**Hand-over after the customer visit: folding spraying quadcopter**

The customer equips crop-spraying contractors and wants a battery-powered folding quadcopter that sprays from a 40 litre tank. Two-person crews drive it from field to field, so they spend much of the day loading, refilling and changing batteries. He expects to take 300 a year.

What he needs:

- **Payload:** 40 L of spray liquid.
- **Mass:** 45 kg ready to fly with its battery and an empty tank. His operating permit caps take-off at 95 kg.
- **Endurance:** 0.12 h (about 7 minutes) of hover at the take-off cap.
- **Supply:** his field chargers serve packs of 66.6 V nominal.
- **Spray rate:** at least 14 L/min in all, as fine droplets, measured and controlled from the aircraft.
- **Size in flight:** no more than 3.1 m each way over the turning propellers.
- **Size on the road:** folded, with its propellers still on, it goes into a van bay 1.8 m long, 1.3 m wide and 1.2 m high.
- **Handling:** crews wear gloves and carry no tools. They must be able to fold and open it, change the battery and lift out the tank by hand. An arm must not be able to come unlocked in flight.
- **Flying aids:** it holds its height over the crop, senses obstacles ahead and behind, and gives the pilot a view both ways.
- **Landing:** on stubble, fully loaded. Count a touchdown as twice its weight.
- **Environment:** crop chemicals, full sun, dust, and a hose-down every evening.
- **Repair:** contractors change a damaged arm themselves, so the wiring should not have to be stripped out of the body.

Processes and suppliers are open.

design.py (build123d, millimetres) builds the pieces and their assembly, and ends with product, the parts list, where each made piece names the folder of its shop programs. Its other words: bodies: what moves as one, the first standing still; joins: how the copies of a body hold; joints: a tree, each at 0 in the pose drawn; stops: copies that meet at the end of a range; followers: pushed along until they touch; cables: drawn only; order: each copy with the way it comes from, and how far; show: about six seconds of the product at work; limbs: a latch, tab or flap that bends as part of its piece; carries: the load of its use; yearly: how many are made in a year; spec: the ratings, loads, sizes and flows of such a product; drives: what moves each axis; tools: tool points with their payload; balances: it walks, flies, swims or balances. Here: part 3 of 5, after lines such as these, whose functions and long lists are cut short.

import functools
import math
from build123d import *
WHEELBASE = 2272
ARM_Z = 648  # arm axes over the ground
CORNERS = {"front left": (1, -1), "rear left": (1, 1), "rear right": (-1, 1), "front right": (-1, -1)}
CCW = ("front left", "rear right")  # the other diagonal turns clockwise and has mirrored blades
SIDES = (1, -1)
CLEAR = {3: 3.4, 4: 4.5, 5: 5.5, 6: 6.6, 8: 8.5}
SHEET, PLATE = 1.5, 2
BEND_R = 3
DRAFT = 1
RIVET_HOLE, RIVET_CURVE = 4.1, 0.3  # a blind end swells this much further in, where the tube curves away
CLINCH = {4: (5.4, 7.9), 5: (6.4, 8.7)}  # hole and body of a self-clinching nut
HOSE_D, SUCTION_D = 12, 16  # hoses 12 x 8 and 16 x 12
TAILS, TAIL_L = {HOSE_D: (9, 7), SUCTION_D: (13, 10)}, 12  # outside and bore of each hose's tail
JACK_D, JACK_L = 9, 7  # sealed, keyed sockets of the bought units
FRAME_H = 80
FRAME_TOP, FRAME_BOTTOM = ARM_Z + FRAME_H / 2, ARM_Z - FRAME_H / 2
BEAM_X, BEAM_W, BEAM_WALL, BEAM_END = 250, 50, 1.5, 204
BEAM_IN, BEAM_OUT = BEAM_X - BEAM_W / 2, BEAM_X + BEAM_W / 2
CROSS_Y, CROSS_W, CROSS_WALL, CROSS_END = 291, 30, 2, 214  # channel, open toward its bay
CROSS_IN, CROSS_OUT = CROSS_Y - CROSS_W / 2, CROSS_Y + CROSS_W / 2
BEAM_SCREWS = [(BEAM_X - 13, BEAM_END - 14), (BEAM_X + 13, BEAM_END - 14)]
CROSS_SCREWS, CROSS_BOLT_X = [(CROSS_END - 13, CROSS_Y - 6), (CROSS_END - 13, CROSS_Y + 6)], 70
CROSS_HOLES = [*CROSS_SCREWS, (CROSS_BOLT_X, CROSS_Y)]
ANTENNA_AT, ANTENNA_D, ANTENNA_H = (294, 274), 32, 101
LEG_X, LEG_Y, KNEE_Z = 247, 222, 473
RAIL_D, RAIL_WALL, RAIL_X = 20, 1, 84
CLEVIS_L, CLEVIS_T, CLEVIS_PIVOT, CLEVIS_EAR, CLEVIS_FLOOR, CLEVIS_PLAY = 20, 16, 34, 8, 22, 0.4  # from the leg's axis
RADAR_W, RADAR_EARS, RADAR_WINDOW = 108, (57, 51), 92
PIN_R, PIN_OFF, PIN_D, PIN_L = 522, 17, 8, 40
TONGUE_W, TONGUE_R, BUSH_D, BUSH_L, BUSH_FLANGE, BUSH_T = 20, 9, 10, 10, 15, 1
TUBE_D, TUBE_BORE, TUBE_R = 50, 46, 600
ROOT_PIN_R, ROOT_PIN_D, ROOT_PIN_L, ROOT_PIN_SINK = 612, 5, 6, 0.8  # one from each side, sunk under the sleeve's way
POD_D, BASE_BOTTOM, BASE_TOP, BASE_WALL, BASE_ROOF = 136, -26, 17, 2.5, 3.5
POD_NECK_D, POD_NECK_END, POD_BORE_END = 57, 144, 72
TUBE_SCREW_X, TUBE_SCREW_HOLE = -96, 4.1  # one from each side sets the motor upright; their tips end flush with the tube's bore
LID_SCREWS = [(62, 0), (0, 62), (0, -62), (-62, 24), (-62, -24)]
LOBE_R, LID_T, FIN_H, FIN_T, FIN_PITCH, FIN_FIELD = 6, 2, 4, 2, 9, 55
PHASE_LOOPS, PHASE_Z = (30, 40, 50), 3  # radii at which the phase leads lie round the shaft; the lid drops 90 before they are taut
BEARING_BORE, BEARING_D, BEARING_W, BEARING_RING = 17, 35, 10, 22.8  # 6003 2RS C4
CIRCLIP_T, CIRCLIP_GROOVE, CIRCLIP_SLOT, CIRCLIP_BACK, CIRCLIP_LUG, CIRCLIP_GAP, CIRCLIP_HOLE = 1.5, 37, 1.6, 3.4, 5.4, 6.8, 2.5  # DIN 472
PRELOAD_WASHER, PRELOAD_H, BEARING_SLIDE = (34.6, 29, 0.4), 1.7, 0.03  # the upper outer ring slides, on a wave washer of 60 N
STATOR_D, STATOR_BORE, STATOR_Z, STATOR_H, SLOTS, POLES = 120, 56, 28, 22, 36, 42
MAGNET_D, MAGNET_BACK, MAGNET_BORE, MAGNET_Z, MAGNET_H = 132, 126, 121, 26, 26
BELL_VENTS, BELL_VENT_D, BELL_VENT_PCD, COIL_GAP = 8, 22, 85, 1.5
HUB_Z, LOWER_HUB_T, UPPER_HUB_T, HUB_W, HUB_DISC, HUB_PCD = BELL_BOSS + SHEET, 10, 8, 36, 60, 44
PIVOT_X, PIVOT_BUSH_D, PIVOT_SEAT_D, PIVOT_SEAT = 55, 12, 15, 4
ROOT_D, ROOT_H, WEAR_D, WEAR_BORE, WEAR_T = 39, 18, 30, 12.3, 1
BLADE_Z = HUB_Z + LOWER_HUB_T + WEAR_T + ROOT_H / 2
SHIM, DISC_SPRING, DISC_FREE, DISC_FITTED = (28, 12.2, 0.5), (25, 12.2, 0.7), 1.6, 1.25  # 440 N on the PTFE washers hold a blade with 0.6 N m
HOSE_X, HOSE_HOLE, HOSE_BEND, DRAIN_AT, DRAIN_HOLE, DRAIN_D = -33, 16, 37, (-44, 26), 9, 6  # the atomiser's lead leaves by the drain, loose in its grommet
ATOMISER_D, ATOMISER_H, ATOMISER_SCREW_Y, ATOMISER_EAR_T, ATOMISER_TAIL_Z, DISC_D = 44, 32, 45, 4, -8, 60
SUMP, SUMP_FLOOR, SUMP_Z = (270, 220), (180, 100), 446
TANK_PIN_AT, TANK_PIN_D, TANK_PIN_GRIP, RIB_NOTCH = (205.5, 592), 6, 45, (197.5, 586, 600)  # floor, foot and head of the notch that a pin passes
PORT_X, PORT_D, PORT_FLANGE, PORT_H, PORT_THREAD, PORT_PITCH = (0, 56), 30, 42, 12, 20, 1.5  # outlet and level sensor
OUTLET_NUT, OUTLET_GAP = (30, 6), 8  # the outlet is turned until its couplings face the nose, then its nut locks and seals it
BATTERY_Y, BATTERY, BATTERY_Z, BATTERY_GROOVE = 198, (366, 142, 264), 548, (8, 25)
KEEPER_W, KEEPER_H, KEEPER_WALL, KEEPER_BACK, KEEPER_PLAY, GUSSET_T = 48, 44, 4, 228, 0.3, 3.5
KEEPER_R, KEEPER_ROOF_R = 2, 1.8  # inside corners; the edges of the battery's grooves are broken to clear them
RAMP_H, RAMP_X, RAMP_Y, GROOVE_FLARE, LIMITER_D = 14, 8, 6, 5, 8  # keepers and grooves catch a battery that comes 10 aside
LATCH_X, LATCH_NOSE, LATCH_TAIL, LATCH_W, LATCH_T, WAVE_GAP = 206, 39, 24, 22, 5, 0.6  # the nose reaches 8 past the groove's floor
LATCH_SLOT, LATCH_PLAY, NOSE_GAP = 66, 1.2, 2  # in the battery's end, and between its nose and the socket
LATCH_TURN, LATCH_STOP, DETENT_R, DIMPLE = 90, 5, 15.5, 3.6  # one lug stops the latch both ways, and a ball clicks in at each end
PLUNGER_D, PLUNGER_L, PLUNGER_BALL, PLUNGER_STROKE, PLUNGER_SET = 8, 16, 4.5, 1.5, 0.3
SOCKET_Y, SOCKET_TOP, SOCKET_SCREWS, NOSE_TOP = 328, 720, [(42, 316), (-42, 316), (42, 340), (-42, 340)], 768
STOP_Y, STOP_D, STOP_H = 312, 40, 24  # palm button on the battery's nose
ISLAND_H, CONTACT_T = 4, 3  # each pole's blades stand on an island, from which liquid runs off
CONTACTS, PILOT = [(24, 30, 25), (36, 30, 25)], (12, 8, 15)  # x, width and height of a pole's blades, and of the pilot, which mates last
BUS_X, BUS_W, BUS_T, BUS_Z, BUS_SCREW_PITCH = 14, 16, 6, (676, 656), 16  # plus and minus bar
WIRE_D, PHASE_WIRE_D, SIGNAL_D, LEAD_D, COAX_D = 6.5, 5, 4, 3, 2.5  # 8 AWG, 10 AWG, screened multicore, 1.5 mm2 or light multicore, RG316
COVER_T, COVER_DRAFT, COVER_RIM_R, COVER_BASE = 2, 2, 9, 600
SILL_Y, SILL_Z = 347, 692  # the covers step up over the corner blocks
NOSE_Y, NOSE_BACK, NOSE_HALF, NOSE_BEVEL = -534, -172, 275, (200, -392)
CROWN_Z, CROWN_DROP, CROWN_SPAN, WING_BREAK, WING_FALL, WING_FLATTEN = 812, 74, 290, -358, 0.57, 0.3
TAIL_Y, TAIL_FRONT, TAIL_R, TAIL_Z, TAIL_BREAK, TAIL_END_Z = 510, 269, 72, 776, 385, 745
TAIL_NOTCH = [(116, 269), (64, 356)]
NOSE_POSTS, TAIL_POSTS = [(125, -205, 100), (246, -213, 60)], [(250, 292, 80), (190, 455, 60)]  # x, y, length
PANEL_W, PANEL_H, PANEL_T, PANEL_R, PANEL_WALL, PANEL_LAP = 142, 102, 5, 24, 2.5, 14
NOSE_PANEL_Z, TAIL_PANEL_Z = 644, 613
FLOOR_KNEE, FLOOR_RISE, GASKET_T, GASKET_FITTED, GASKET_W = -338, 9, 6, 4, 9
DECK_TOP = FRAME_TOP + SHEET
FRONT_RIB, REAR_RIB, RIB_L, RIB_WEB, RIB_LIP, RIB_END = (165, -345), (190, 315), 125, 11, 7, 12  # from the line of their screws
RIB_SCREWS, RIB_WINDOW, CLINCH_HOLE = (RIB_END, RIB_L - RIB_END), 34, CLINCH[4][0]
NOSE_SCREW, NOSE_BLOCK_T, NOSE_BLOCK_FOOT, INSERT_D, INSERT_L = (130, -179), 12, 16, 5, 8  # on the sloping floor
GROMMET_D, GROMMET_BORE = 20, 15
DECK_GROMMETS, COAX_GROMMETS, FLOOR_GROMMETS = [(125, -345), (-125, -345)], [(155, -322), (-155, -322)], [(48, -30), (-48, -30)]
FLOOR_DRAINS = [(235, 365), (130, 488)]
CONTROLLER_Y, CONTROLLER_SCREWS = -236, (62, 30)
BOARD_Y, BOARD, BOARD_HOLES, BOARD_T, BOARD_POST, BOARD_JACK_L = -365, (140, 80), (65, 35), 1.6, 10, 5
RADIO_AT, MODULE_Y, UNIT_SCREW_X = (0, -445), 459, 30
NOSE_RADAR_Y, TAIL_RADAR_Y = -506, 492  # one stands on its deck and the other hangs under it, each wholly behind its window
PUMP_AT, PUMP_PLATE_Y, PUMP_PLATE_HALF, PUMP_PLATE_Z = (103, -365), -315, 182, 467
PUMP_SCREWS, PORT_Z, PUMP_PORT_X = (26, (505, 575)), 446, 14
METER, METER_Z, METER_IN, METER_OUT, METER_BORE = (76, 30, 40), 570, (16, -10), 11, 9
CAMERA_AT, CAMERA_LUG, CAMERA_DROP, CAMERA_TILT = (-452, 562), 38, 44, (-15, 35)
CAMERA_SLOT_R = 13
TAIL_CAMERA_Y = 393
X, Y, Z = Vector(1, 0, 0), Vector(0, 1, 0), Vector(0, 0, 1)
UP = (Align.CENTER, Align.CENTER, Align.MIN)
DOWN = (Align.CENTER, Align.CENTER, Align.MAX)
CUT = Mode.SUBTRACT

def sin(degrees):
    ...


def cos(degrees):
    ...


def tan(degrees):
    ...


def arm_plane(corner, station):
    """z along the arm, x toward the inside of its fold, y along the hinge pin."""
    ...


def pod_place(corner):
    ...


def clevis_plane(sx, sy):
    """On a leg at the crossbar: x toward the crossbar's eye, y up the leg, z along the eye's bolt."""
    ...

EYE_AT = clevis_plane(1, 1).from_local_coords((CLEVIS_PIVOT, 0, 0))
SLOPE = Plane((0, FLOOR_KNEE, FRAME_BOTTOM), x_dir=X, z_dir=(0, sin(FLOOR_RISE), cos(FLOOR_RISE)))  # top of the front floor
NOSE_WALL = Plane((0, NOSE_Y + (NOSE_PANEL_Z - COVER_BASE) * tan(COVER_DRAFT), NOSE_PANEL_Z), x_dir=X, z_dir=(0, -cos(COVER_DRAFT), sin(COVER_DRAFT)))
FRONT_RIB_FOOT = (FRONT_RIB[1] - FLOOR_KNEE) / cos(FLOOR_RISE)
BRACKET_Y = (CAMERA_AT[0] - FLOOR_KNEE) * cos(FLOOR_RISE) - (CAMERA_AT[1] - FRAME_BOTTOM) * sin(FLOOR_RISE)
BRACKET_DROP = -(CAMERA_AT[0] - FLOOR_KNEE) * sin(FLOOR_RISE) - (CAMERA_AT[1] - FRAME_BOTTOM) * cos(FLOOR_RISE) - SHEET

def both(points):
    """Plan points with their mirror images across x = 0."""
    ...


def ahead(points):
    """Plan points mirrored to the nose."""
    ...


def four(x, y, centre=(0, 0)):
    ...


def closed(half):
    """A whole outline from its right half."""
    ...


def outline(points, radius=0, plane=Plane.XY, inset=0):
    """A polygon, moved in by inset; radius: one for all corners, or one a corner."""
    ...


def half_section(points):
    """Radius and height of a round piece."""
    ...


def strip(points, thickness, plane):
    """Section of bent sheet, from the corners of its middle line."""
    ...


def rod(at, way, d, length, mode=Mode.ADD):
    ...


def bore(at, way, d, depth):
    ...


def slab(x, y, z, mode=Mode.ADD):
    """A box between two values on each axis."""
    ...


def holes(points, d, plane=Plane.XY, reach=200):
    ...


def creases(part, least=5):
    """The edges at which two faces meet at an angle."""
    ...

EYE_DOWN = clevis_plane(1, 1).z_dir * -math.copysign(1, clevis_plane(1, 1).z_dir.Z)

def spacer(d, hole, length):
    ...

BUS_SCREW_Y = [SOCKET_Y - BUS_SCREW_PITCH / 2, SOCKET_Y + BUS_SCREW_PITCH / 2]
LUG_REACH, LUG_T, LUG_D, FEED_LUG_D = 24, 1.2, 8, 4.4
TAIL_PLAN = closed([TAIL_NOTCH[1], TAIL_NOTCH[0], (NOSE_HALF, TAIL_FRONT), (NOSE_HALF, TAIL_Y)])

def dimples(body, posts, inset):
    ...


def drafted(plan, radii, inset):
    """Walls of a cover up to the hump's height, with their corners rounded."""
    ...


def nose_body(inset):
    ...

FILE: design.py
@functools.cache
def tail_body(inset):
    fall = (TAIL_Z - TAIL_END_Z) / (TAIL_Y - TAIL_BREAK)
    side = [(TAIL_FRONT - 20, 0), (TAIL_Y + 20, 0), (TAIL_Y + 20, TAIL_END_Z - 20 * fall), (TAIL_BREAK, TAIL_Z), (TAIL_FRONT - 20, TAIL_Z)]
    with BuildPart() as body:
        add(drafted(TAIL_PLAN, [-25, 14, 10, TAIL_R], inset))
        extrude(outline(side, [0, 0, 0, 200, 0], Plane.YZ, inset), NOSE_HALF + 10, both=True, mode=Mode.INTERSECT)
        fillet([e for e in creases(body.part) if e.bounding_box().min.Z > SILL_Z], COVER_RIM_R - 2 - inset)
        dimples(body, TAIL_POSTS, inset)
    return body.part


def make_front_cover():
    with BuildPart() as cover:
        add(nose_body(0))
        add(nose_body(COVER_T), mode=CUT)
        extrude(outline(four(2 * NOSE_HALF, 2 * NOSE_HALF), plane=SLOPE.offset(GASKET_FITTED)), 100, dir=-SLOPE.z_dir, mode=CUT)
        slab((-2 * NOSE_HALF, 2 * NOSE_HALF), (-SILL_Y, 0), (0, SILL_Z), CUT)
        slab((PANEL_LAP - PANEL_W / 2, PANEL_W / 2 - PANEL_LAP), (NOSE_Y - 10, NOSE_Y + 20), (0, NOSE_PANEL_Z + PANEL_H - PANEL_LAP), CUT)
        holes([p[:2] for p in both(NOSE_POSTS)], CLEAR[4], Plane.XY.offset(CROWN_Z))
    return cover.part


def make_rear_cover():
    with BuildPart() as cover:
        add(tail_body(0))
        add(tail_body(COVER_T), mode=CUT)
        slab((-2 * NOSE_HALF, 2 * NOSE_HALF), (0, 2 * TAIL_Y), (0, FRAME_BOTTOM + GASKET_FITTED), CUT)
        slab((-2 * NOSE_HALF, 2 * NOSE_HALF), (0, SILL_Y), (0, SILL_Z), CUT)
        slab((-TAIL_NOTCH[0][0], TAIL_NOTCH[0][0]), (0, TAIL_NOTCH[1][1] + 20), (0, SILL_Z), CUT)
        slab((PANEL_LAP - PANEL_W / 2, PANEL_W / 2 - PANEL_LAP), (TAIL_Y - 20, TAIL_Y + 10), (0, TAIL_PANEL_Z + PANEL_H - PANEL_LAP), CUT)
        holes([p[:2] for p in both(TAIL_POSTS)], CLEAR[4], Plane.XY.offset(TAIL_Z))
    return cover.part


def panel_outline(inset):
    return outline([(-PANEL_W / 2, 0), (PANEL_W / 2, 0), (PANEL_W / 2, PANEL_H), (-PANEL_W / 2, PANEL_H)], [4, 4, PANEL_R, PANEL_R], inset=inset)


def window_hollow():
    with BuildPart() as hollow:
        extrude(panel_outline(PANEL_WALL + 0.5), PANEL_T - PANEL_WALL, taper=3 * DRAFT)
    return hollow.part


def make_radar_window():
    """y up; z = 0 is bonded to the cover."""
    with BuildPart() as window:
        extrude(panel_outline(0), PANEL_T, taper=3 * DRAFT)
        fillet(window.edges().group_by(Axis.Z)[-1], 2)
        add(window_hollow(), mode=CUT)
    return window.part


def nose_floor_plan(back):
    """The nose's outline on the sloping floor."""
    def on(y):
        return (y - FLOOR_KNEE) / cos(FLOOR_RISE)
    return closed([(NOSE_HALF + 1, back), (NOSE_HALF + 1, on(NOSE_BEVEL[1])), (NOSE_BEVEL[0] + 0.5, on(NOSE_Y))])


def floor_line():
    rise = (FLOOR_KNEE - NOSE_Y + 10) * tan(FLOOR_RISE)
    knee = FLOOR_KNEE - SHEET / 2 * tan(FLOOR_RISE / 2)
    return [(-CROSS_IN, FRAME_BOTTOM - SHEET / 2), (knee, FRAME_BOTTOM - SHEET / 2), (knee + NOSE_Y - FLOOR_KNEE - 10, FRAME_BOTTOM - SHEET / 2 + rise)]


def make_front_floor():
    with BuildPart() as floor:
        extrude(strip(floor_line(), SHEET, Plane.YZ), NOSE_HALF + 1, both=True)
        for s in SIDES:
            extrude(outline([(s * CROSS_END, -CROSS_IN), (s * CROSS_END, -CROSS_OUT), (s * (NOSE_HALF - 25), FLOOR_KNEE + 6), (s * (NOSE_HALF + 2), FLOOR_KNEE + 6), (s * (NOSE_HALF + 2), -CROSS_IN)]), FRAME_TOP, mode=CUT)
        beyond = outline(four(2 * NOSE_HALF, NOSE_HALF, (0, -NOSE_HALF - 6)), plane=SLOPE) - outline(nose_floor_plan(0), [0, 50, 42, 42, 50, 0], SLOPE)
        extrude(beyond, 10, both=True, mode=CUT)
        holes(both(ahead(CROSS_HOLES)), CLEAR[5], Plane.XY.offset(FRAME_BOTTOM))
        holes(FLOOR_GROMMETS, GROMMET_D, SLOPE)
        holes([(0, BRACKET_Y + s * 12) for s in SIDES] + both([NOSE_SCREW]) + both([(FRONT_RIB[0], FRONT_RIB_FOOT - u) for u in RIB_SCREWS]), CLEAR[4], SLOPE)
    return floor.part


def gasket(plan, radii, back):
    with BuildPart() as strip_:
        extrude(outline(plan, radii), GASKET_T)
        extrude(outline(plan, radii, inset=GASKET_W), GASKET_T, mode=CUT)
        slab((-2 * NOSE_HALF, 2 * NOSE_HALF), back, (0, GASKET_T), CUT)
    return strip_.part


def make_front_gasket():
    return gasket(nose_floor_plan(20), [0, 50, 42, 42, 50, 0], (-SILL_Y - FLOOR_KNEE, 30))


def make_rear_gasket():
    return gasket(closed([(NOSE_HALF + 1, CROSS_IN), (NOSE_HALF + 1, TAIL_Y + 1)]), [0, TAIL_R, TAIL_R, 0], (0, SILL_Y))


def make_rear_floor():
    half = [(CROSS_END, CROSS_IN), (CROSS_END, CROSS_OUT), (NOSE_HALF + 1, SILL_Y - 8), (NOSE_HALF + 1, TAIL_Y + 1)]
    with BuildPart() as floor:
        extrude(outline(closed(half), [3, 6, 6, TAIL_R, TAIL_R, 6, 6, 3]), SHEET, dir=-Z)
        holes(both(CROSS_HOLES), CLEAR[5])
        holes(both([(REAR_RIB[0], REAR_RIB[1] + u) for u in RIB_SCREWS]), CLEAR[4])
        holes([(0, TAIL_CAMERA_Y)], 12.5)
        holes(both(FLOOR_DRAINS), DRAIN_D)
    return floor.part


def make_front_deck():
    half = [(BEAM_OUT - 6, 24 - BEAM_END), (BEAM_OUT - 6, -LEG_Y - 8), (CROSS_END + 4, -CROSS_OUT), (182, FRONT_RIB[1]), (182, FRONT_RIB[1] - RIB_L - 4), (50, NOSE_RADAR_Y - 12)]
    with BuildPart() as deck:
        extrude(outline(closed(half), 5), SHEET)
        for s in SIDES:
            extrude(outline([(s * 95, -222), (s * 215, -222), (s * 205, -268), (s * 95, -268)], 8), SHEET, mode=CUT)
            extrude(outline([(s * 100, -372), (s * 142, -372), (s * 142, -468), (s * 56, -496), (s * 56, -440)], 6), SHEET, mode=CUT)
        extrude(outline(four(55, 25, (0, BOARD_Y)), 8), SHEET, mode=CUT)
        holes(both(ahead(BEAM_SCREWS + CROSS_HOLES)), CLEAR[5])
        holes(both([p[:2] for p in NOSE_POSTS] + [(FRONT_RIB[0], FRONT_RIB[1] - u) for u in RIB_SCREWS]), CLEAR[4])
        holes(four(*CONTROLLER_SCREWS, (0, CONTROLLER_Y)) + four(*BOARD_HOLES, (0, BOARD_Y)) + both([(UNIT_SCREW_X, RADIO_AT[1]), (UNIT_SCREW_X, NOSE_RADAR_Y)]), CLEAR[3])
        holes(DECK_GROMMETS + COAX_GROMMETS, GROMMET_D)
    return deck.part

def make_rear_deck():
    half = [(BEAM_OUT - 12, CROSS_IN), (BEAM_OUT - 12, CROSS_OUT), (205, 370), (205, 470), (50, TAIL_RADAR_Y + 9)]
    with BuildPart() as deck:
        extrude(outline(closed(half), 5), SHEET)
        for s in SIDES:
            extrude(outline([(s * 125, 322), (s * 170, 322), (s * 170, 435), (s * 55, 428), (s * 55, 385)], 8), SHEET, mode=CUT)
        extrude(outline(four(BUS_X + 14, 19, (0, SOCKET_Y)), 3), SHEET, mode=CUT)
        holes(both(CROSS_HOLES) + SOCKET_SCREWS, CLEAR[5])
        holes(both([p[:2] for p in TAIL_POSTS] + [(REAR_RIB[0], REAR_RIB[1] + u) for u in RIB_SCREWS]), CLEAR[4])
        holes(both([(UNIT_SCREW_X, MODULE_Y), (UNIT_SCREW_X, TAIL_RADAR_Y)]), CLEAR[3])
    return deck.part


def rib_flanges(rise):
    """Outer faces of a rib's upper and lower flange: z outward, y along the flange from its middle. The rib runs to +y from the origin."""
    drop = FRAME_H + (FRONT_RIB[1] - FLOOR_KNEE) * tan(rise)
    along = Vector(0, cos(rise), sin(rise))
    return [Plane((0, RIB_L / 2, 0), x_dir=X, z_dir=Z), Plane(Z * -drop + along * RIB_L / 2, x_dir=X, z_dir=along.cross(X))]


def rib_web(rise):
    """The flat between the two bends, in y and z, with its two windows."""
    corners = [flange.from_local_coords((0, s * RIB_L / 2, -BEND_R - SHEET)) for flange in rib_flanges(rise) for s in SIDES]
    with BuildSketch() as web:
        add(outline([(p.Y, p.Z) for p in corners]))
        for share in (0.28, 0.72):
            middle = (corners[1] + corners[2]) * (1 - share) / 2 + (corners[0] + corners[3]) * share / 2
            with Locations((middle.Y, middle.Z)):
                Circle(RIB_WINDOW / 2, mode=CUT)
    return web.sketch


def bay_rib(rise):
    """Ties deck and floor into a box"""
    section = strip([(RIB_LIP, -SHEET / 2), (-RIB_WEB, -SHEET / 2), (-RIB_WEB, -BEND_R - SHEET - 1)], SHEET, Plane.XZ)
    with BuildPart() as rib:
        extrude(rib_web(rise).moved(Plane.YZ.offset(-RIB_WEB).location), SHEET / 2, both=True)
        for flange in rib_flanges(rise):
            lip = extrude(section, RIB_L / 2, both=True, mode=Mode.PRIVATE).split(Plane.XY.offset(-BEND_R - SHEET))
            add(lip.moved(flange.location))
            holes([(0, u - RIB_L / 2) for u in RIB_SCREWS], CLINCH_HOLE, flange, 2 * SHEET)
    return rib.part


def make_front_rib():
    return bay_rib(FLOOR_RISE)


def make_rear_rib():
    return bay_rib(0)


def make_nose_block():
    """Cemented inside the front cover; a screw from below draws the nose onto its gasket. x along the floor, y up from it"""
    low, high = (SLOPE.to_local_coords(NOSE_WALL.from_local_coords((0, up, -COVER_T))) for up in (3, 28))
    toe, heel = NOSE_SCREW[1] - NOSE_BLOCK_FOOT / 2, NOSE_SCREW[1] + NOSE_BLOCK_FOOT / 2
    with BuildPart() as block:
        extrude(outline([(low.Y, low.Z), (toe, low.Z), (toe, 0), (heel, 0), (heel, 2 * INSERT_L), (high.Y + 6, high.Z), (high.Y, high.Z)]), NOSE_BLOCK_T / 2, both=True)
        bore((NOSE_SCREW[1], 0, 0), Y, INSERT_D, INSERT_L + 2)
    return block.part


def pump_plate_line():
    top = FRAME_BOTTOM - SHEET - PLATE / 2
    return [(-CROSS_IN, top), (PUMP_PLATE_Y + PLATE / 2, top), (PUMP_PLATE_Y + PLATE / 2, PUMP_PLATE_Z)]


def make_pump_plate():
    face, top = Plane.XZ.offset(-PUMP_PLATE_Y), FRAME_BOTTOM - 22
    with BuildPart() as plate:
        extrude(strip(pump_plate_line(), PLATE, Plane.YZ), CROSS_END, both=True)
        for s in SIDES:
            extrude(outline([(s * PUMP_PLATE_HALF, PUMP_PLATE_Z), (s * PUMP_PLATE_HALF, top - 20), (s * CROSS_END, top + 6), (s * CROSS_END, PUMP_PLATE_Z)], plane=face), 5, both=True, mode=CUT)
            extrude(outline(four(14, 44, (s * 155, 526)), 5, face), 5, both=True, mode=CUT)
            extrude(outline(four(15, 44, (s * PUMP_AT[0], 532)), 5, face), 5, both=True, mode=CUT)
        extrude(outline(four(62, 22, (0, PUMP_PLATE_Z + 14)), 7, face), 5, both=True, mode=CUT)
        holes(both([(PUMP_AT[0] + s * PUMP_SCREWS[0], z) for s in SIDES for z in PUMP_SCREWS[1]]), CLEAR[4], face, 5)
        holes(both([(UNIT_SCREW_X, METER_Z)]), CLEAR[3], face, 5)
        holes(both(ahead(CROSS_HOLES)), CLEAR[5], Plane.XY.offset(FRAME_BOTTOM), 10)
    return plate.part


def bracket_line():
    return closed([(CAMERA_LUG / 2 + PLATE / 2, -BRACKET_DROP - 9), (CAMERA_LUG / 2 + PLATE / 2, -PLATE / 2)])


def make_camera_bracket():
    """z = 0 lies under the front floor."""
    with BuildPart() as bracket:
        extrude(strip(bracket_line(), PLATE, Plane.XZ), 20, both=True)
        extrude(outline(closed([(20, 1), (20, -12), (13, -BRACKET_DROP - 9)]), [0, 0, 8, 8, 0, 0], Plane.YZ), CAMERA_LUG, both=True, mode=Mode.INTERSECT)
        holes([(0, s * 12) for s in SIDES], CLEAR[4])
        holes([(0, -BRACKET_DROP)], CLEAR[5], Plane.YZ)
        with BuildSketch(Plane.YZ) as slot:
            with BuildLine():
                arc = CenterArc((0, -BRACKET_DROP), CAMERA_SLOT_R, 90 + FLOOR_RISE + CAMERA_TILT[0] + 0.9, CAMERA_TILT[1] - CAMERA_TILT[0] - 1.8)
            SlotArc(arc, CLEAR[3])
        extrude(slot.sketch, CAMERA_LUG, dir=X, mode=CUT)
    return bracket.part


def make_hub_board():
    """Varnished, with sealed, latching sockets of one pin-out for each kind of plug: gives each accessory its own fuse, and passes the controller's signals on"""
    with BuildPart() as board:
        extrude(outline(four(BOARD[0] / 2, BOARD[1] / 2), 3), BOARD_T)
        holes(four(*BOARD_HOLES), 3.2)
    return board.part


def make_wear_washer():
    return spacer(WEAR_D, WEAR_BORE, WEAR_T)


# ---- Standard parts
def screw(d, length, head, height, key, edge):
    with BuildPart() as part:
        Cylinder(head / 2, height, align=UP)
        fillet(part.edges().sort_by(Axis.Z)[-1], edge)
        Cylinder(d / 2, length, align=DOWN)
        chamfer(part.edges().sort_by(Axis.Z)[0], min(0.12 * d, 0.6))
        with BuildSketch(Plane.XY.offset(height)):
            RegularPolygon(key / 2, 6, major_radius=False)
        extrude(amount=-0.55 * height, mode=CUT)
    return part.part


def cap_screw(d, length):
    """ISO 4762"""
    head, key = {3: (5.5, 2.5), 4: (7, 3), 5: (8.5, 4), 6: (10, 5), 8: (13, 6)}[d]
    return screw(d, length, head, d, key, d / 10)


def button_screw(d, length):
    """ISO 7380"""
    head, key = {3: (5.7, 2), 4: (7.6, 2.5), 5: (9.5, 3), 8: (14, 5)}[d]
    return screw(d, length, head, 0.55 * d, key, 0.46 * d)


def nut(d, flats, height, collar=0):
    with BuildPart() as part:
        with BuildSketch():
            RegularPolygon(flats / 2, 6, major_radius=False)
        extrude(amount=height)
        if collar:
            Cylinder(0.45 * flats, height + collar, align=UP)
        holes([(0, 0)], d)
    return part.part


def lock_nut(d):
    """ISO 10511"""
    return nut(d, *{4: (7, 3.2, 1.8), 5: (8, 4.7, 1.5)}[d])


def blind_rivet(grip):
    """Dome head, 4 across, as set; z = 0 lies under the head."""
    back = -grip - RIVET_CURVE
    with BuildPart() as rivet:
        with BuildSketch(Plane.XZ):
            with BuildLine():
                Polyline((4.2, 0.6), (4.2, 0), (2, 0), (2, back))
                Spline((2, back), (2.9, back - 1.6), (2.15, back - 4), tangents=((1, 0), (-0.2, -1)))
                Polyline((2.15, back - 4), (1.8, back - 4), (1.8, back - 5), (1.2, back - 5.6), (0, back - 5.6), (0, 0.5), (1.2, 0.5), (1.2, 1.7))
                ThreePointArc((1.2, 1.7), (2.7, 1.4), (4.2, 0.6))
            make_face()
        revolve(axis=Axis.Z)
    return rivet.part


def clinch_nut(d):
    hole, body = CLINCH[d]
    with BuildPart() as part:
        Cylinder(body / 2, 2, align=UP)
        Cylinder(hole / 2, 0.9, align=DOWN)
        holes([(0, 0)], d)
    return part.part


def make_box_screw():
    """Pan head, 2.9 x 9.5, for plastics."""
    with BuildPart() as part:
        revolve(half_section([(0, 2.4), (1.8, 2.4), (2.75, 1.4), (2.75, 0), (1.45, 0), (1.45, -7.2), (0.3, -9.5), (0, -9.5)]), Axis.Z)
        with Locations((0, 0, 2.4)), PolarLocations(0, 2, angular_range=180):
            Box(3, 0.7, 1.4, align=DOWN, mode=CUT)
    return part.part


def make_disc_spring():
    """DIN 2093, at its free height."""
    d, hole, t = DISC_SPRING
    with BuildPart() as disc:
        revolve(half_section([(d / 2, 0), (d / 2, t), (hole / 2, DISC_FREE), (hole / 2, DISC_FREE - t)]), Axis.Z)
    return disc.part


def make_preload_washer():
    """Three waves, at its working height."""
    d, hole, t = PRELOAD_WASHER
    wave = (PRELOAD_H - t) / 2
    rims = [Edge.make_spline([(size / 2 * cos(a), size / 2 * sin(a), wave + wave * cos(3 * a)) for a in range(0, 360, 10)], periodic=True) for size in (hole, d)]
    with BuildPart() as washer:
        extrude(Face.make_surface_from_curves(*rims), t, dir=Z)
    return washer.part


def make_detent_plunger():
    """Its nose lies on z = 0, and the ball stands out below it."""
    with BuildPart() as body:
        Cylinder(PLUNGER_D / 2, PLUNGER_L, align=UP)
        chamfer(body.edges().filter_by(GeomType.CIRCLE), 0.6)
        bore((0, 0, 0), Z, PLUNGER_BALL + 0.1, 0.6 * PLUNGER_L)
        slab((-PLUNGER_D, PLUNGER_D), (-0.6, 0.6), (PLUNGER_L - 1.5, PLUNGER_L), CUT)
    return body.part


def make_detent_ball():
    with BuildPart() as ball:
        Sphere(PLUNGER_BALL / 2)
    return ball.part


def make_tank_pin():
    """With a sprung ball at its tip and a ring to pull it by; z = 0 lies under its shoulder."""
    with BuildPart() as pin:
        Cylinder(TANK_PIN_D / 2, TANK_PIN_GRIP + 7, align=DOWN)
        chamfer(pin.edges().sort_by(Axis.Z)[0], 0.9)
        Cylinder(5, 2, align=UP)
        Box(3.5, 5, 10, align=UP)
        with Locations((TANK_PIN_D / 2 - 0.7, 0, -TANK_PIN_GRIP - 1.25)):
            Sphere(1.25)
        with Locations(Location((0, 0, 19), (90, 0, 0))):
            Torus(11.75, 0.75)
    return pin.part


def make_nose_insert():
    with BuildPart() as part:
        Cylinder(INSERT_D / 2, INSERT_L, align=DOWN)
        holes([(0, 0)], 4)
    return part.part


def spring_pin():
    """ISO 8752. Two back up the bond of each carbon tube, so that it can't turn or slide out."""
    with BuildPart() as pin:
        Cylinder(ROOT_PIN_D / 2, ROOT_PIN_L, align=UP)
        chamfer(pin.edges().filter_by(GeomType.CIRCLE), 0.5)
        holes([(0, 0)], ROOT_PIN_D - 2)
        slab((-0.3, 0.3), (-ROOT_PIN_D, 0), (0, ROOT_PIN_L), CUT)
    return pin.part


def make_bearing_circlip():
    """DIN 472, as it sits in its groove."""
    r = CIRCLIP_GROOVE / 2
    eyes = both([(CIRCLIP_GAP / 2 + CIRCLIP_HOLE, CIRCLIP_LUG - 0.6 * CIRCLIP_HOLE - r)])
    with BuildPart() as ring:
        with BuildSketch():
            Circle(r)
            with Locations((0, -0.2 * CIRCLIP_BACK)):
                Circle(r - 0.8 * CIRCLIP_BACK, mode=CUT)
            with Locations(*eyes):
                Circle(CIRCLIP_LUG / 2)
                Circle(CIRCLIP_HOLE / 2, mode=CUT)
            Circle(r, mode=Mode.INTERSECT)
            Rectangle(CIRCLIP_GAP, CIRCLIP_GROOVE, align=(Align.CENTER, Align.MAX), mode=CUT)
        extrude(amount=CIRCLIP_T)
    return ring.part


def cable_tie(d):
    """Round a tube and the lead that lies on its +x side"""
    def loop(grow):
        r, small, far = d / 2 + grow, LEAD_D / 2 + grow, (d + LEAD_D) / 2
        touch = math.degrees(math.acos((r - small) / far))
        ends = [[(x + size * cos(touch), s * size * sin(touch)) for s in SIDES] for x, size in ((0, r), (far, small))]
        with BuildSketch() as hull:
            with BuildLine():
                for (first, last), crown in zip(ends, (-r, far + small)):
                    ThreePointArc(first, (crown, 0), last)
                for a, b in zip(*ends):
                    Line(a, b)
            make_face()
        return hull.sketch

    with BuildPart() as tie:
        extrude(loop(1.2), 1.8, both=True)
        slab((-3.2, 3.2), (d / 2, d / 2 + 4.6), (-3.1, 3.1))
        extrude(loop(0), 4, both=True, mode=CUT)
    return tie.part


def dowel(d, length):
    """ISO 2338"""
    with BuildPart() as part:
        Cylinder(d / 2, length, align=UP)
        chamfer(part.edges().filter_by(GeomType.CIRCLE), d / 10)
    return part.part


def make_hinge_bush():
    with BuildPart() as bush:
        revolve(half_section([(PIN_D / 2, BUSH_T - BUSH_L), (BUSH_D / 2 - 0.45, BUSH_T - BUSH_L), (BUSH_D / 2, BUSH_T - BUSH_L + 0.8), (BUSH_D / 2, 0), (BUSH_FLANGE / 2, 0),
                              (BUSH_FLANGE / 2, BUSH_T), (PIN_D / 2, BUSH_T)]), Axis.Z)
    return bush.part


def o_ring(hole, cord):
    with BuildPart() as ring:
        Torus((hole + cord) / 2, cord / 2)
    return ring.part


def make_outer_ring():
    with BuildPart() as ring:
        revolve(half_section([(BEARING_RING / 2 + 0.05, 0.3), (14.6, 0.3), (14.6, 0), (BEARING_D / 2, 0), (BEARING_D / 2, BEARING_W), (14.6, BEARING_W), (14.6, BEARING_W - 0.3),
                              (BEARING_RING / 2 + 0.05, BEARING_W - 0.3)]), Axis.Z)
    return ring.part


def grommet(d, hole, panel):
    """z = 0 is the upper face of the panel; the lower lip is a cone that leads it in."""
    r, flange, lip = d / 2, d / 2 + 2.5, 2
    with BuildPart() as ring:
        revolve(half_section([(hole / 2, lip), (flange, lip), (flange, 0), (r, 0), (r, -panel), (r + 1.2, -panel), (r - 0.5, -panel - lip), (hole / 2, -panel - lip)]), Axis.Z)
    return ring.part


POST_STUD, POST_THREAD = 8, 10


def post(length):
    with BuildPart() as part:
        with BuildSketch():
            RegularPolygon(4, 6, major_radius=False)
        extrude(amount=length)
        Cylinder(2, POST_STUD, align=DOWN)
        bore((0, 0, length), -Z, 4, POST_THREAD)
    return part.part


def make_board_post():
    return nut(3, 5.5, BOARD_POST)


def plug(d, wall, head, deep):
    """Snaps into a hole from above; z = 0 is the upper face of the wall."""
    with BuildPart() as part:
        revolve(half_section([(0, 1.5), (head / 2 - 1, 1.5), (head / 2, 0), (d / 2, 0), (d / 2, -wall), (d / 2 + 0.3, -wall), (d / 2 - 0.3, -deep), (d / 2 - 0.9, -deep), (d / 2 - 0.9, 0), (0, 0)]), Axis.Z)
        slab((-0.6, 0.6), (-d, d), (-deep, 0), CUT)
        slab((-d, d), (-0.6, 0.6), (-deep, 0), CUT)
    return part.part


def cable_lug(d, palm):
    """Its palm lies under z = 0 and its barrel points to +x."""
    r = palm / 2
    with BuildPart() as lug:
        extrude(outline([(-r, -r), (LUG_REACH - 11, -r), (LUG_REACH - 11, r), (-r, r)], [r - 0.5, 2, 2, r - 0.5]), LUG_T, dir=-Z)
        rod((LUG_REACH - 13, 0, -d / 2), X, d, 13)
        holes([(0, 0)], 5.3)
    return lug.part


def make_feed_fuse():
    """Bolted straight to the plus bar, so that it guards the whole lead to the power module"""
    with BuildPart() as fuse:
        add(cable_lug(FEED_LUG_D, 11))
        extrude(outline(four(5.5, 5.5, (0, -FEED_LUG_D / 2)), 2, Plane.YZ.offset(LUG_REACH - 15)), 15)
    return fuse.part


# ---- Bought units
def hose_tail(at, way, hose, inward):
    """A tail with the thread of its hose nut behind it; its bore goes on inward."""
    d, hole = TAILS[hose]
    rod(at, way, hose + 2, 4)
    rod(at, way, d, TAIL_L)
    bore(Vector(at) - way * inward, way, hole, inward + TAIL_L)


def jacks(sockets):
    for at, way in sockets.values():
        rod(at, way, JACK_D, JACK_L)


def make_arm_tube():
    length = WHEELBASE / 2 - POD_BORE_END - TUBE_R
    with BuildPart() as tube:
        add(spacer(TUBE_D, TUBE_BORE, length))
        holes([(0, ROOT_PIN_R - TUBE_R)], ROOT_PIN_D, Plane.XZ)
        holes([(0, length + POD_BORE_END + TUBE_SCREW_X)], TUBE_SCREW_HOLE, Plane.XZ)
    return tube.part


def make_stator():
    """Laminated teeth, without their coils"""
    with BuildPart() as stator:
        Cylinder(35, STATOR_H, align=UP)
        with BuildSketch():
            with PolarLocations(46, SLOTS):
                Rectangle(26, 4)
            with PolarLocations(STATOR_D / 2 - 1.2, SLOTS):
                Rectangle(2, 8.4)
        extrude(amount=STATOR_H)
        holes([(0, 0)], STATOR_BORE)
    return stator.part


def make_windings():
    with BuildPart() as coils:
        with BuildSketch(Plane.XY.offset(-4)):
            Circle(STATOR_D / 2 - 2.6)
            Circle(35, mode=CUT)
        extrude(amount=STATOR_H + 8)
        fillet(coils.edges().filter_by(GeomType.CIRCLE), 3.5)
        with BuildSketch():
            with PolarLocations(46, SLOTS):
                Rectangle(26, 4)
        extrude(amount=STATOR_H, mode=CUT)
        with PolarLocations(50, SLOTS, 180 / SLOTS):  # air passes between the coils
            Box(20, COIL_GAP, 3 * STATOR_H, mode=CUT)
    return coils.part


def make_magnet_ring():
    with BuildPart() as ring:
        add(spacer(MAGNET_D, MAGNET_BACK, MAGNET_H))
        with BuildSketch(Plane.XY.offset(2)):
            with PolarLocations(MAGNET_BORE / 2 + 1.5, POLES):
                Rectangle(3, 7.5)
        extrude(amount=STATOR_H)
    return ring.part


ESC_X, ESC_HALF, ESC_H = (-20, 44), 42, 26
ESC_JACKS = {name: ((ESC_X[0], y, z), -X) for name, y, z in (("plus", -13, 13), ("minus", 13, 13), ("signal", -16, 24), ("atomiser", DRAIN_AT[1], 13))}
ESC_JACKS |= {f"phase {k}": ((-JACK_L, -r, PHASE_Z - BASE_BOTTOM), X) for k, r in enumerate(PHASE_LOOPS, 1)}


def make_speed_controller():
    """Potted onto the lid"""
    with BuildPart() as unit:
        extrude(outline([(ESC_X[0], -ESC_HALF), (ESC_X[1], -ESC_HALF), (ESC_X[1], ESC_HALF), (ESC_X[0], ESC_HALF)], 8), ESC_H - 8)
        for y in (-26, -12, 2, 16):  # capacitors
            rod((0, y, ESC_H - 7), X, 12.5, 36)
        slab((-JACK_L - 8, -JACK_L), (-PHASE_LOOPS[-1] - 5, 5 - PHASE_LOOPS[0]), (0, PHASE_Z - BASE_BOTTOM + 5))
        slab((ESC_X[0], ESC_X[0] + 8), (-22, -10), (0, ESC_H + 3))
        jacks(ESC_JACKS)
    return unit.part


LAMP_H = 13


def make_pod_lamp():
    x, y = LID_SCREWS[3]
    with BuildPart() as lamp:
        extrude(outline(four(6, y + 6, (x, 0)), 5), 3, dir=-Z)
        extrude(outline(four(11, y - 5, (x - 6, 0)), 5, Plane.XY.offset(-1)), LAMP_H - 1, dir=-Z, taper=6)
        holes(LID_SCREWS[3:], CLEAR[3])
    return lamp.part


def make_atomiser():
    """Wholly outside the pod: the liquid passes its valve, cools its motor and runs down round the shaft onto the disc. z = 0 lies on the lid's pads"""
    valve, feed = ATOMISER_TAIL_Z - TAIL_L, 6 - ATOMISER_H
    with BuildPart() as unit:
        Cylinder(ATOMISER_D / 2, ATOMISER_H, align=DOWN)
        with BuildSketch():
            SlotCenterToCenter(2 * ATOMISER_SCREW_Y, 12, rotation=90)
        extrude(amount=-ATOMISER_EAR_T)
        extrude(outline(four(14, 10, (HOSE_X + 4, 0)), 6, Plane.XY.offset(valve)), ATOMISER_H + valve, dir=-Z)
        hose_tail((HOSE_X, 0, valve), Z, HOSE_D, valve - feed + 3)
        bore((HOSE_X, 0, feed), X, 8, -HOSE_X)
        bore((0, 0, -ATOMISER_H), Z, 16, 11)
        bore((0, 0, -ATOMISER_H), Z, 8.1, 24)
        holes([(0, s * ATOMISER_SCREW_Y) for s in SIDES], CLEAR[4])
    return unit.part


def make_atomiser_disc():
    """A shallow cone, which throws its sheet down and away from the pod"""
    r = DISC_D / 2
    vane = outline([(10, -4.5), (r - 1, -8.5), (r - 1, -6), (10, -1.5)], plane=Plane.XZ)
    with BuildPart() as disc:
        revolve(half_section([(0, -5), (8, -5), (r, -9.5), (r, -8), (8, -3.5), (4, -3.5), (4, 24), (0, 24)]), Axis.Z)
        with PolarLocations(0, 12):
            add(Solid.extrude(vane.face().moved(Pos(0, -0.5, 0)), Y))
    return disc.part


def make_antenna():
    with BuildPart() as antenna:
        r = ANTENNA_D / 2
        revolve(half_section([(0, -9), (4, -9), (4, 0), (r, 0), (r, 14), (r - 4, 18), (r - 4, 24), (r, 28), (r, ANTENNA_H - 2), (r - 2, ANTENNA_H), (0, ANTENNA_H)]), Axis.Z)
    return antenna.part


IMPELLER_Z, IMPELLER_D, IMPELLER_H = 438, 54, 16  # 0.75 bar at 8 L/min and 4700 rpm; hoses, meter, valve and lift take 0.6


def make_pump():
    """On its own axis, at the craft's heights. Liquid comes in and leaves at the back of the head."""
    back, (x, (low, high)) = PUMP_PLATE_Y - PUMP_AT[1], PUMP_SCREWS
    with BuildPart() as pump:
        rod((0, 0, 492), Z, 62, 100)
        extrude(outline(four(40, 33), 9, Plane.XY.offset(476)), 16)
        for p in four(33, 26):
            rod((*p, 492), Z, 12, 26)
        extrude(outline(four(31, 38), 8, Plane.XY.offset(428)), 48)
        extrude(outline(closed([(13, 432), (9, 456), (19, 468), (19, 486)]), 3, Plane.XZ.offset(30)), 12)
        extrude(outline(four(25, 23), 5, Plane.XY.offset(396)), 32)
        for z in (low, high):
            slab((-x - 6, x + 6), (14, back), (z - 7, z + 7))
        rod((-56, 0, PORT_Z), X, 11, 112)  # capped bleed spigots
        for s, hose in zip(SIDES, (SUCTION_D, HOSE_D)):
            hose_tail((s * PUMP_PORT_X, back - TAIL_L, PORT_Z), Y, hose, back - TAIL_L)
        bore((0, 0, IMPELLER_Z - 0.5), Z, IMPELLER_D + 2, IMPELLER_H + 1)
        bore((0, 0, IMPELLER_Z), Z, 8.1, 62)
        bore((0, 0, 499.8), Z, 30.6, 60.4)
        for s in SIDES:
            for z in (low, high):
                bore((s * x, back, z), -Y, 4, 10)
    return pump.part


def make_pump_rotor():
    with BuildPart() as rotor:
        rod((0, 0, IMPELLER_Z), Z, IMPELLER_D, 2)
        with BuildSketch(Plane.XY.offset(IMPELLER_Z)):
            with PolarLocations(IMPELLER_D / 2 - 10.5, 6):
                Rectangle(20, 1.5)
        extrude(amount=IMPELLER_H)
        rod((0, 0, IMPELLER_Z), Z, 8, 62)
        rod((0, 0, 500), Z, 30, 60)
    return rotor.part


def make_flow_meter():
    """Two channels, each in at the back and out at its side; y = 0 lies on the pump plate"""
    length, depth, height = METER
    with BuildPart() as meter:
        extrude(outline(four(length / 2, height / 2), 2, Plane.XZ), depth, dir=Y)
        for s in SIDES:
            hose_tail((s * METER_IN[0], depth, METER_IN[1]), Y, HOSE_D, depth / 2)
            hose_tail((s * length / 2, depth / 2, METER_OUT), X * s, HOSE_D, length / 2 - METER_IN[0])
            bore((s * METER_IN[0], depth / 2, METER_IN[1] - METER_BORE / 2), Z, METER_BORE, METER_OUT - METER_IN[1] + METER_BORE)
            bore((s * UNIT_SCREW_X, 0, 0), Y, 3, 8)
    return meter.part


OUTLET_DROP, OUTLET_X, COUPLING_D, COUPLING_L = 17, 15, 22, 44
OUTLET_Z, OUTLET_STUD = SUMP_Z - PORT_H - OUTLET_GAP, OUTLET_GAP + PORT_H + 2


def make_outlet_filter():
    """Screws into the tank's boss. It shuts when its strainer bowl is taken off, and both halves of each coupling shut when the hose is pulled"""
    with BuildPart() as outlet:
        rod((0, 0, -28), Z, 40, 28)
        rod((0, 0, -37), Z, 36, 9)
        rod((0, 0, 0), Z, PORT_THREAD, OUTLET_STUD)
        for s in SIDES:
            rod((s * OUTLET_X, 0, -OUTLET_DROP), -Y, COUPLING_D - 4, COUPLING_L)
            rod((s * OUTLET_X, 14 - COUPLING_L, -OUTLET_DROP), -Y, COUPLING_D, 11)  # release collar
            hose_tail((s * OUTLET_X, -COUPLING_L, -OUTLET_DROP), -Y, SUCTION_D, COUPLING_L - 3)
        bore((0, 0, -33), Z, 30, 28)
        bore((0, 0, -10), Z, 14, OUTLET_STUD + 10)
    return outlet.part


def make_level_sensor():
    with BuildPart() as sensor:
        with BuildSketch():
            RegularPolygon(14, 6, major_radius=False)
        extrude(amount=-10)
        rod((0, 0, 0), Z, PORT_THREAD, PORT_H + 2)
        rod((0, 0, 0), Z, 8, 320)
        rod((0, 0, 30), Z, 17, 22)
    return sensor.part


def socket_plan(inset):
    (x0, y0), (x1, y1) = TAIL_NOTCH
    return outline(closed([(x0 - 14, y0 + 9), (x1 - 6, y1 - 8)]), [4, 16, 16, 4], inset=inset)


def pole_blades(s):
    """x, width and height of one pole's blades; the pilot belongs to minus."""
    return [(s * x, width, height) for x, width, height in CONTACTS + [PILOT] * (s < 0)]


def contact_section(x, half):
    return outline([(x + u, z) for u, z in closed(half)], plane=Plane.XZ.offset(CONTACTS[0][1] / 2 - SOCKET_Y))


def make_battery():
    """At the craft's y, standing on z = 0. Its sockets open downward, deep in slots whose mouths catch a blade that comes 2.5 aside."""
    (length, depth, height), (groove, groove_w) = BATTERY, BATTERY_GROOVE
    nose, rear, catch = SOCKET_TOP + NOSE_GAP - BATTERY_Z, BATTERY_Y + depth / 2, FRAME_TOP + PLATE + KEEPER_H - BATTERY_Z
    case, brow = four(length / 2, depth / 2 - 3, (0, BATTERY_Y)), NOSE_TOP - BATTERY_Z
    with BuildPart() as battery:
        extrude(outline(case, 10), height)
        chamfer(battery.edges().group_by(Axis.Z)[-1], 4)
        chamfer(battery.edges().group_by(Axis.Z)[0], 3)
        for seam in (24, height - 34):
            extrude(outline(four(length, depth, (0, BATTERY_Y)), plane=Plane.XY.offset(seam)) - outline(case, 10, Plane.XY.offset(seam), 1), 1.5, mode=CUT)
        for s in SIDES:
            flare = [(BEAM_SCREWS[0][1] + y, z) for y, z in closed([(groove_w / 2 + GROOVE_FLARE, 0), (groove_w / 2, 2 * GROOVE_FLARE)])]
            extrude(outline(flare, plane=Plane.YZ.offset(s * (length / 2 - groove))), groove, dir=X * s, mode=CUT)
            slot = closed([(groove_w / 2, -groove), (groove_w / 2, -KEEPER_R), (groove_w / 2 + KEEPER_R, 0)])
            extrude(outline([(s * (length / 2 + x), BEAM_SCREWS[0][1] + y) for y, x in slot]), height - 40, mode=CUT)
            slab((s * (LATCH_X - LATCH_NOSE - LATCH_PLAY), s * length), (BEAM_SCREWS[0][1] - LATCH_SLOT / 2, BEAM_SCREWS[0][1] + LATCH_SLOT / 2), (catch - LATCH_PLAY, catch + LATCH_T + LATCH_PLAY), CUT)
            slab((s * 112, s * 152), (BATTERY_Y - 20, BATTERY_Y + 20), (height, height + 18))
        slab((-112, 112), (BATTERY_Y - 45, BATTERY_Y + 45), (height - 24, height), CUT)
        slab((-112, 112), (BATTERY_Y - 15, BATTERY_Y + 15), (height + 2, height + 15))
        for x, y in four(length / 2 - 14, depth / 2 - 17, (0, BATTERY_Y)):
            bore((x, y, height), -Z, 9, 5)
        extrude(socket_plan(0).moved(Pos(0, 0, nose)), brow - nose)
        slab((-90, 90), (rear - 4, rear + 14), (brow - 24, brow))
        for x, width, tall in pole_blades(1) + pole_blades(-1):
            extrude(contact_section(x, [(4, nose), (CONTACT_T / 2 + 0.02, nose + 5), (CONTACT_T / 2 + 0.02, nose + tall)]), width / 2 + 2, both=True, mode=CUT)
    return battery.part


def make_stop_button():
    """The pack's switch: pressed in, it latches and cuts the output; a twist frees it. z = 0 lies on the battery's nose"""
    r = STOP_D / 2
    with BuildPart() as button:
        revolve(half_section([(0, 0), (r - 5, 0), (r - 5, 8), (r, 12), (r, STOP_H - 4), (r - 3, STOP_H), (0, STOP_H)]), Axis.Z)
    return button.part


def socket_contact(s):
    """The upright blades of one pole, dead without a battery, and their terminal under the deck"""
    low, root, (x, width, _) = BUS_Z[SIDES.index(s)], SOCKET_TOP - 2 * ISLAND_H, CONTACTS[-1]
    with BuildPart() as contact:
        slab((s * (BUS_X - 8), s * (x + CONTACT_T / 2)), (SOCKET_Y - width, SOCKET_Y), (root - 6, root))
        slab((s * (BUS_X - 8), s * (BUS_X + 8)), (SOCKET_Y - 16, SOCKET_Y + 16), (low, root))
        for x, width, tall in pole_blades(s):
            extrude(contact_section(x, [(CONTACT_T / 2, root), (CONTACT_T / 2, SOCKET_TOP + tall - 2), (0.5, SOCKET_TOP + tall)]), width / 2, both=True)
        for y in BUS_SCREW_Y:
            bore((s * BUS_X, y, low), Z, 6, 12)
    return contact.part


def make_battery_socket():
    """Its foot seals the deck's window, and its skirt shrouds each terminal down to its bar. At the craft's y and z"""
    with BuildPart() as body:
        extrude(socket_plan(0).moved(Pos(0, 0, DECK_TOP + 4)), SOCKET_TOP - ISLAND_H - DECK_TOP - 4)
        for s in SIDES:
            across = [x for x, _, _ in pole_blades(s)]
            slab((min(across) - 4, max(across) + 4), (SOCKET_Y - CONTACTS[0][1] - 3, SOCKET_Y + 3), (SOCKET_TOP - ISLAND_H, SOCKET_TOP))
        extrude(outline(four(52, 25, (0, SOCKET_Y)), 5, Plane.XY.offset(DECK_TOP)), 4)
        for half, x, low in ((BUS_X + 13, 0, BUS_Z[0] + 1), (11, -BUS_X, BUS_Z[1] + 1)):
            extrude(outline(four(half, 18.5, (x, SOCKET_Y)), 3, Plane.XY.offset(low)), DECK_TOP - low)
        add([socket_contact(s) for s in SIDES], mode=CUT)
        for s, low in zip(SIDES, BUS_Z):
            for y in BUS_SCREW_Y:
                bore((s * BUS_X, y, low), Z, 6, 12)
        for p in SOCKET_SCREWS:
            bore((*p, DECK_TOP), Z, 5, 12)
    return body.part


def module(size, screws, sockets, fins=0):
    """A sealed unit that stands on z = 0, with M3 threads in its floor"""
    length, depth, height = size
    with BuildPart() as unit:
        extrude(outline(four(length / 2, depth / 2), 4), height)
        if fins:
            with Locations((0, 0, height)), GridLocations(length / (fins + 1), 0, fins, 1):
                Box(1.5, depth - 8, 7, align=UP)
        for p in screws:
            bore((*p, 0), Z, 3, 8)
        jacks(sockets)
    return unit.part


UNIT_SCREWS = both([(UNIT_SCREW_X, 0)])
CONTROLLER, RADIO, POWER_MODULE, OBSTACLE_RADAR = (140, 76, 30), (84, 50, 18), (90, 40, 22), (84, 18, 42)
CONTROLLER_JACKS = {**{name: ((x, -CONTROLLER[1] / 2, 22), -Y) for name, x in (("throttles", 17), ("controller", 0), ("spray", -17))},
                    **{name: ((s * CONTROLLER[0] / 2, y, 18), X * s) for name, s, y in (("left mast", 1, 10), ("right mast", -1, 10), ("supply", -1, -15))}}
RADIO_JACKS = {name: ((s * RADIO[0] / 2, y, 10), X * s) for name, s, y in (("hub", 1, 14), ("left camera", 1, 0), ("right camera", -1, 0), ("left mast", 1, -14), ("right mast", -1, -14))}
MODULE_JACKS = {f"{side} {name}": ((s * POWER_MODULE[0] / 2, y, z), X * s) for s, side in zip(SIDES, ("left", "right"))
                for name, y, z in (("feed", 11, 7), ("tail", 0, 7), ("pump", -11, 7), ("rail", -5.5, 16))}
RADAR_JACKS = {"lead": ((0, OBSTACLE_RADAR[1] / 2, 35), Y)}

def make_hub_socket():
    """z = 0 lies on the hub board."""
    with BuildPart() as part:
        Cylinder(JACK_D / 2, BOARD_JACK_L, align=UP)
    return part.part


def make_terrain_radar():
    """z = 0 lies on its plate; the aerial looks down through it."""
    with BuildPart() as radar:
        extrude(outline(four(RADAR_W / 2, RADAR_W / 2 + 4), 8), 12)
        chamfer(radar.edges().group_by(Axis.Z)[-1], 2)
        for p in four(*RADAR_EARS):
            rod((*p, 0), Z, 12, 4)
            bore((*p, 4), Z, 8, 8)
        extrude(outline(four(RADAR_WINDOW / 2 - 1, RADAR_WINDOW / 2 - 1), 8), 24, dir=-Z)
        holes(four(*RADAR_EARS), CLEAR[3])
    return radar.part


def make_camera():
    """Camera between two lamps; its origin is the tilt axis."""
    z, face = -CAMERA_DROP, Plane.XZ.offset(30)
    with BuildPart() as camera:
        extrude(outline(closed([(30, z - 26), (62, z - 20), (70, z), (62, z + 18), (30, z + 28)]), 6, face), 56, dir=Y)
        chamfer(camera.edges().group_by(Axis.Y)[0], 3)
        for x in (-50, 50):
            with Locations((x, -25, z)):
                Sphere(12)
        rod((0, -28, z - 4), -Y, 26, 7)
        bore((0, -35, z - 4), Y, 14, 2)
        slab((-CAMERA_LUG / 2, CAMERA_LUG / 2), (-10, 10), (z, CAMERA_SLOT_R + 5))
        bore((CAMERA_LUG / 2, 0, CAMERA_SLOT_R), -X, 3, 8)
        holes([(0, 0)], 5.2, Plane.YZ)
    return camera.part


def make_tail_camera():
    """On a bent stalk with an M12 stem; z = 0 lies under the rear floor."""
    drop, bend = 89, 24
    with BuildPart() as camera:
        with BuildLine(Plane.YZ) as stalk:
            FilletPolyline((0, 0), (0, -drop), (50, -drop), radius=bend)
        with BuildSketch():
            Circle(10)
        sweep(path=stalk.wire())
        rod((0, 0, 0), Z, 12, 10)
        extrude(outline(four(30, 33, (0, -drop)), 16, Plane.XZ.offset(-48)), 34, dir=Y)
        rod((0, 82, -drop), Y, 34, 14)
    return camera.part


# ---- Where every copy stands
def seat(point, out):
    """A screw or nut that bears at point; out is the way its head looks."""
    return Plane(point, z_dir=out).location


def seats(points, z, out=Z):
    return [seat((p[0], p[1], z), out) for p in points]


def on_arms(station):
    return [arm_plane(c, station).location for c in CORNERS]


def on_tubes(station):
    """z along the arm, x up."""
    return [Plane(p.origin, x_dir=Z, z_dir=p.z_dir).location for p in (arm_plane(c, station) for c in CORNERS)]


def on_pods(*places, corners=CORNERS):
    return [pod_place(c) * p for c in corners for p in places]


def on_clevises(side):
    """The upper (1) or lower (-1) cheek of each clevis, at the eye's bolt."""
    return [seat(p.origin + p.x_dir * CLEVIS_PIVOT + out * CLEVIS_T / 2, out) for p in CLEVISES for out in [p.z_dir * math.copysign(1, p.z_dir.Z * side)]]


def on_ribs(z):
    """At the ribs' screws, z out from the flange: upper before lower, rib by rib."""
    return [rib * flange.location * Pos(0, u - RIB_L / 2, z) for rib, rise in RIBS for flange in rib_flanges(rise) for u in RIB_SCREWS]


def sideways(corner):
    return Z.cross(arm_plane(corner, 0).z_dir)


FRONT, REAR = ("front left", "front right"), ("rear left", "rear right")
CW = tuple(c for c in CORNERS if c not in CCW)
CLEVISES = [clevis_plane(*s) for s in CORNERS.values()]
EYES = [Plane((sx * EYE_AT.X, sy * EYE_AT.Y, EYE_AT.Z), x_dir=(0, sy * EYE_DOWN.Y, EYE_DOWN.Z), z_dir=X * -sx) for sx, sy in CORNERS.values()]
TEES = [Pos(sx * RAIL_X, sy * EYE_AT.Y, EYE_AT.Z) * Rot(0, 0, 90 + 90 * sy) for sx, sy in CORNERS.values()]
CLIPS = [Plane((s * BEAM_OUT, 0, ARM_Z), x_dir=X * s, z_dir=Y * -s * up).location for s in SIDES for up in SIDES]
PIVOTS = [Rot(0, 0, a) * Pos(PIVOT_X, 0, 0) for a in (90, 270)]
CROSS_BOLTS = four(CROSS_BOLT_X, CROSS_Y)
RIBS = [(Pos(x, y, FRAME_TOP) * Rot(0, 0, turn), rise) for point, turn, rise in ((FRONT_RIB, 180, FLOOR_RISE), (REAR_RIB, 0, 0)) for x, y in both([point])]
NOSE_SEATS = [SLOPE.location * seat((*p, 0), -Z) for p in both([NOSE_SCREW])]
RADAR_LEG = CLEVISES[3]  # the terrain radar's lead comes down the front right leg
LID_Z, FLOOR_Z, CRADLE_Y = BASE_BOTTOM - LID_T, FRAME_BOTTOM - SHEET, BEAM_SCREWS[0][1]
HUB_TOP, BLADE_TOP, ATOMISER_Z = HUB_Z + LOWER_HUB_T, BLADE_Z + ROOT_H / 2, LID_Z - FIN_H
POSTS = both(NOSE_POSTS + TAIL_POSTS)
LATCHES, KEEPER_TOP = both([(LATCH_X, CRADLE_Y)]), FRAME_TOP + PLATE + KEEPER_H
CAMERA_FACE = CAMERA_LUG / 2 + PLATE
LATCH_PLACES = [Pos(*p, KEEPER_TOP) * Rot(0, 0, a) for p, a in zip(LATCHES, (0, 180))]
BALL_Z = PLUNGER_BALL / 2 / sin(45) - DIMPLE / 2  # seated in its dimple
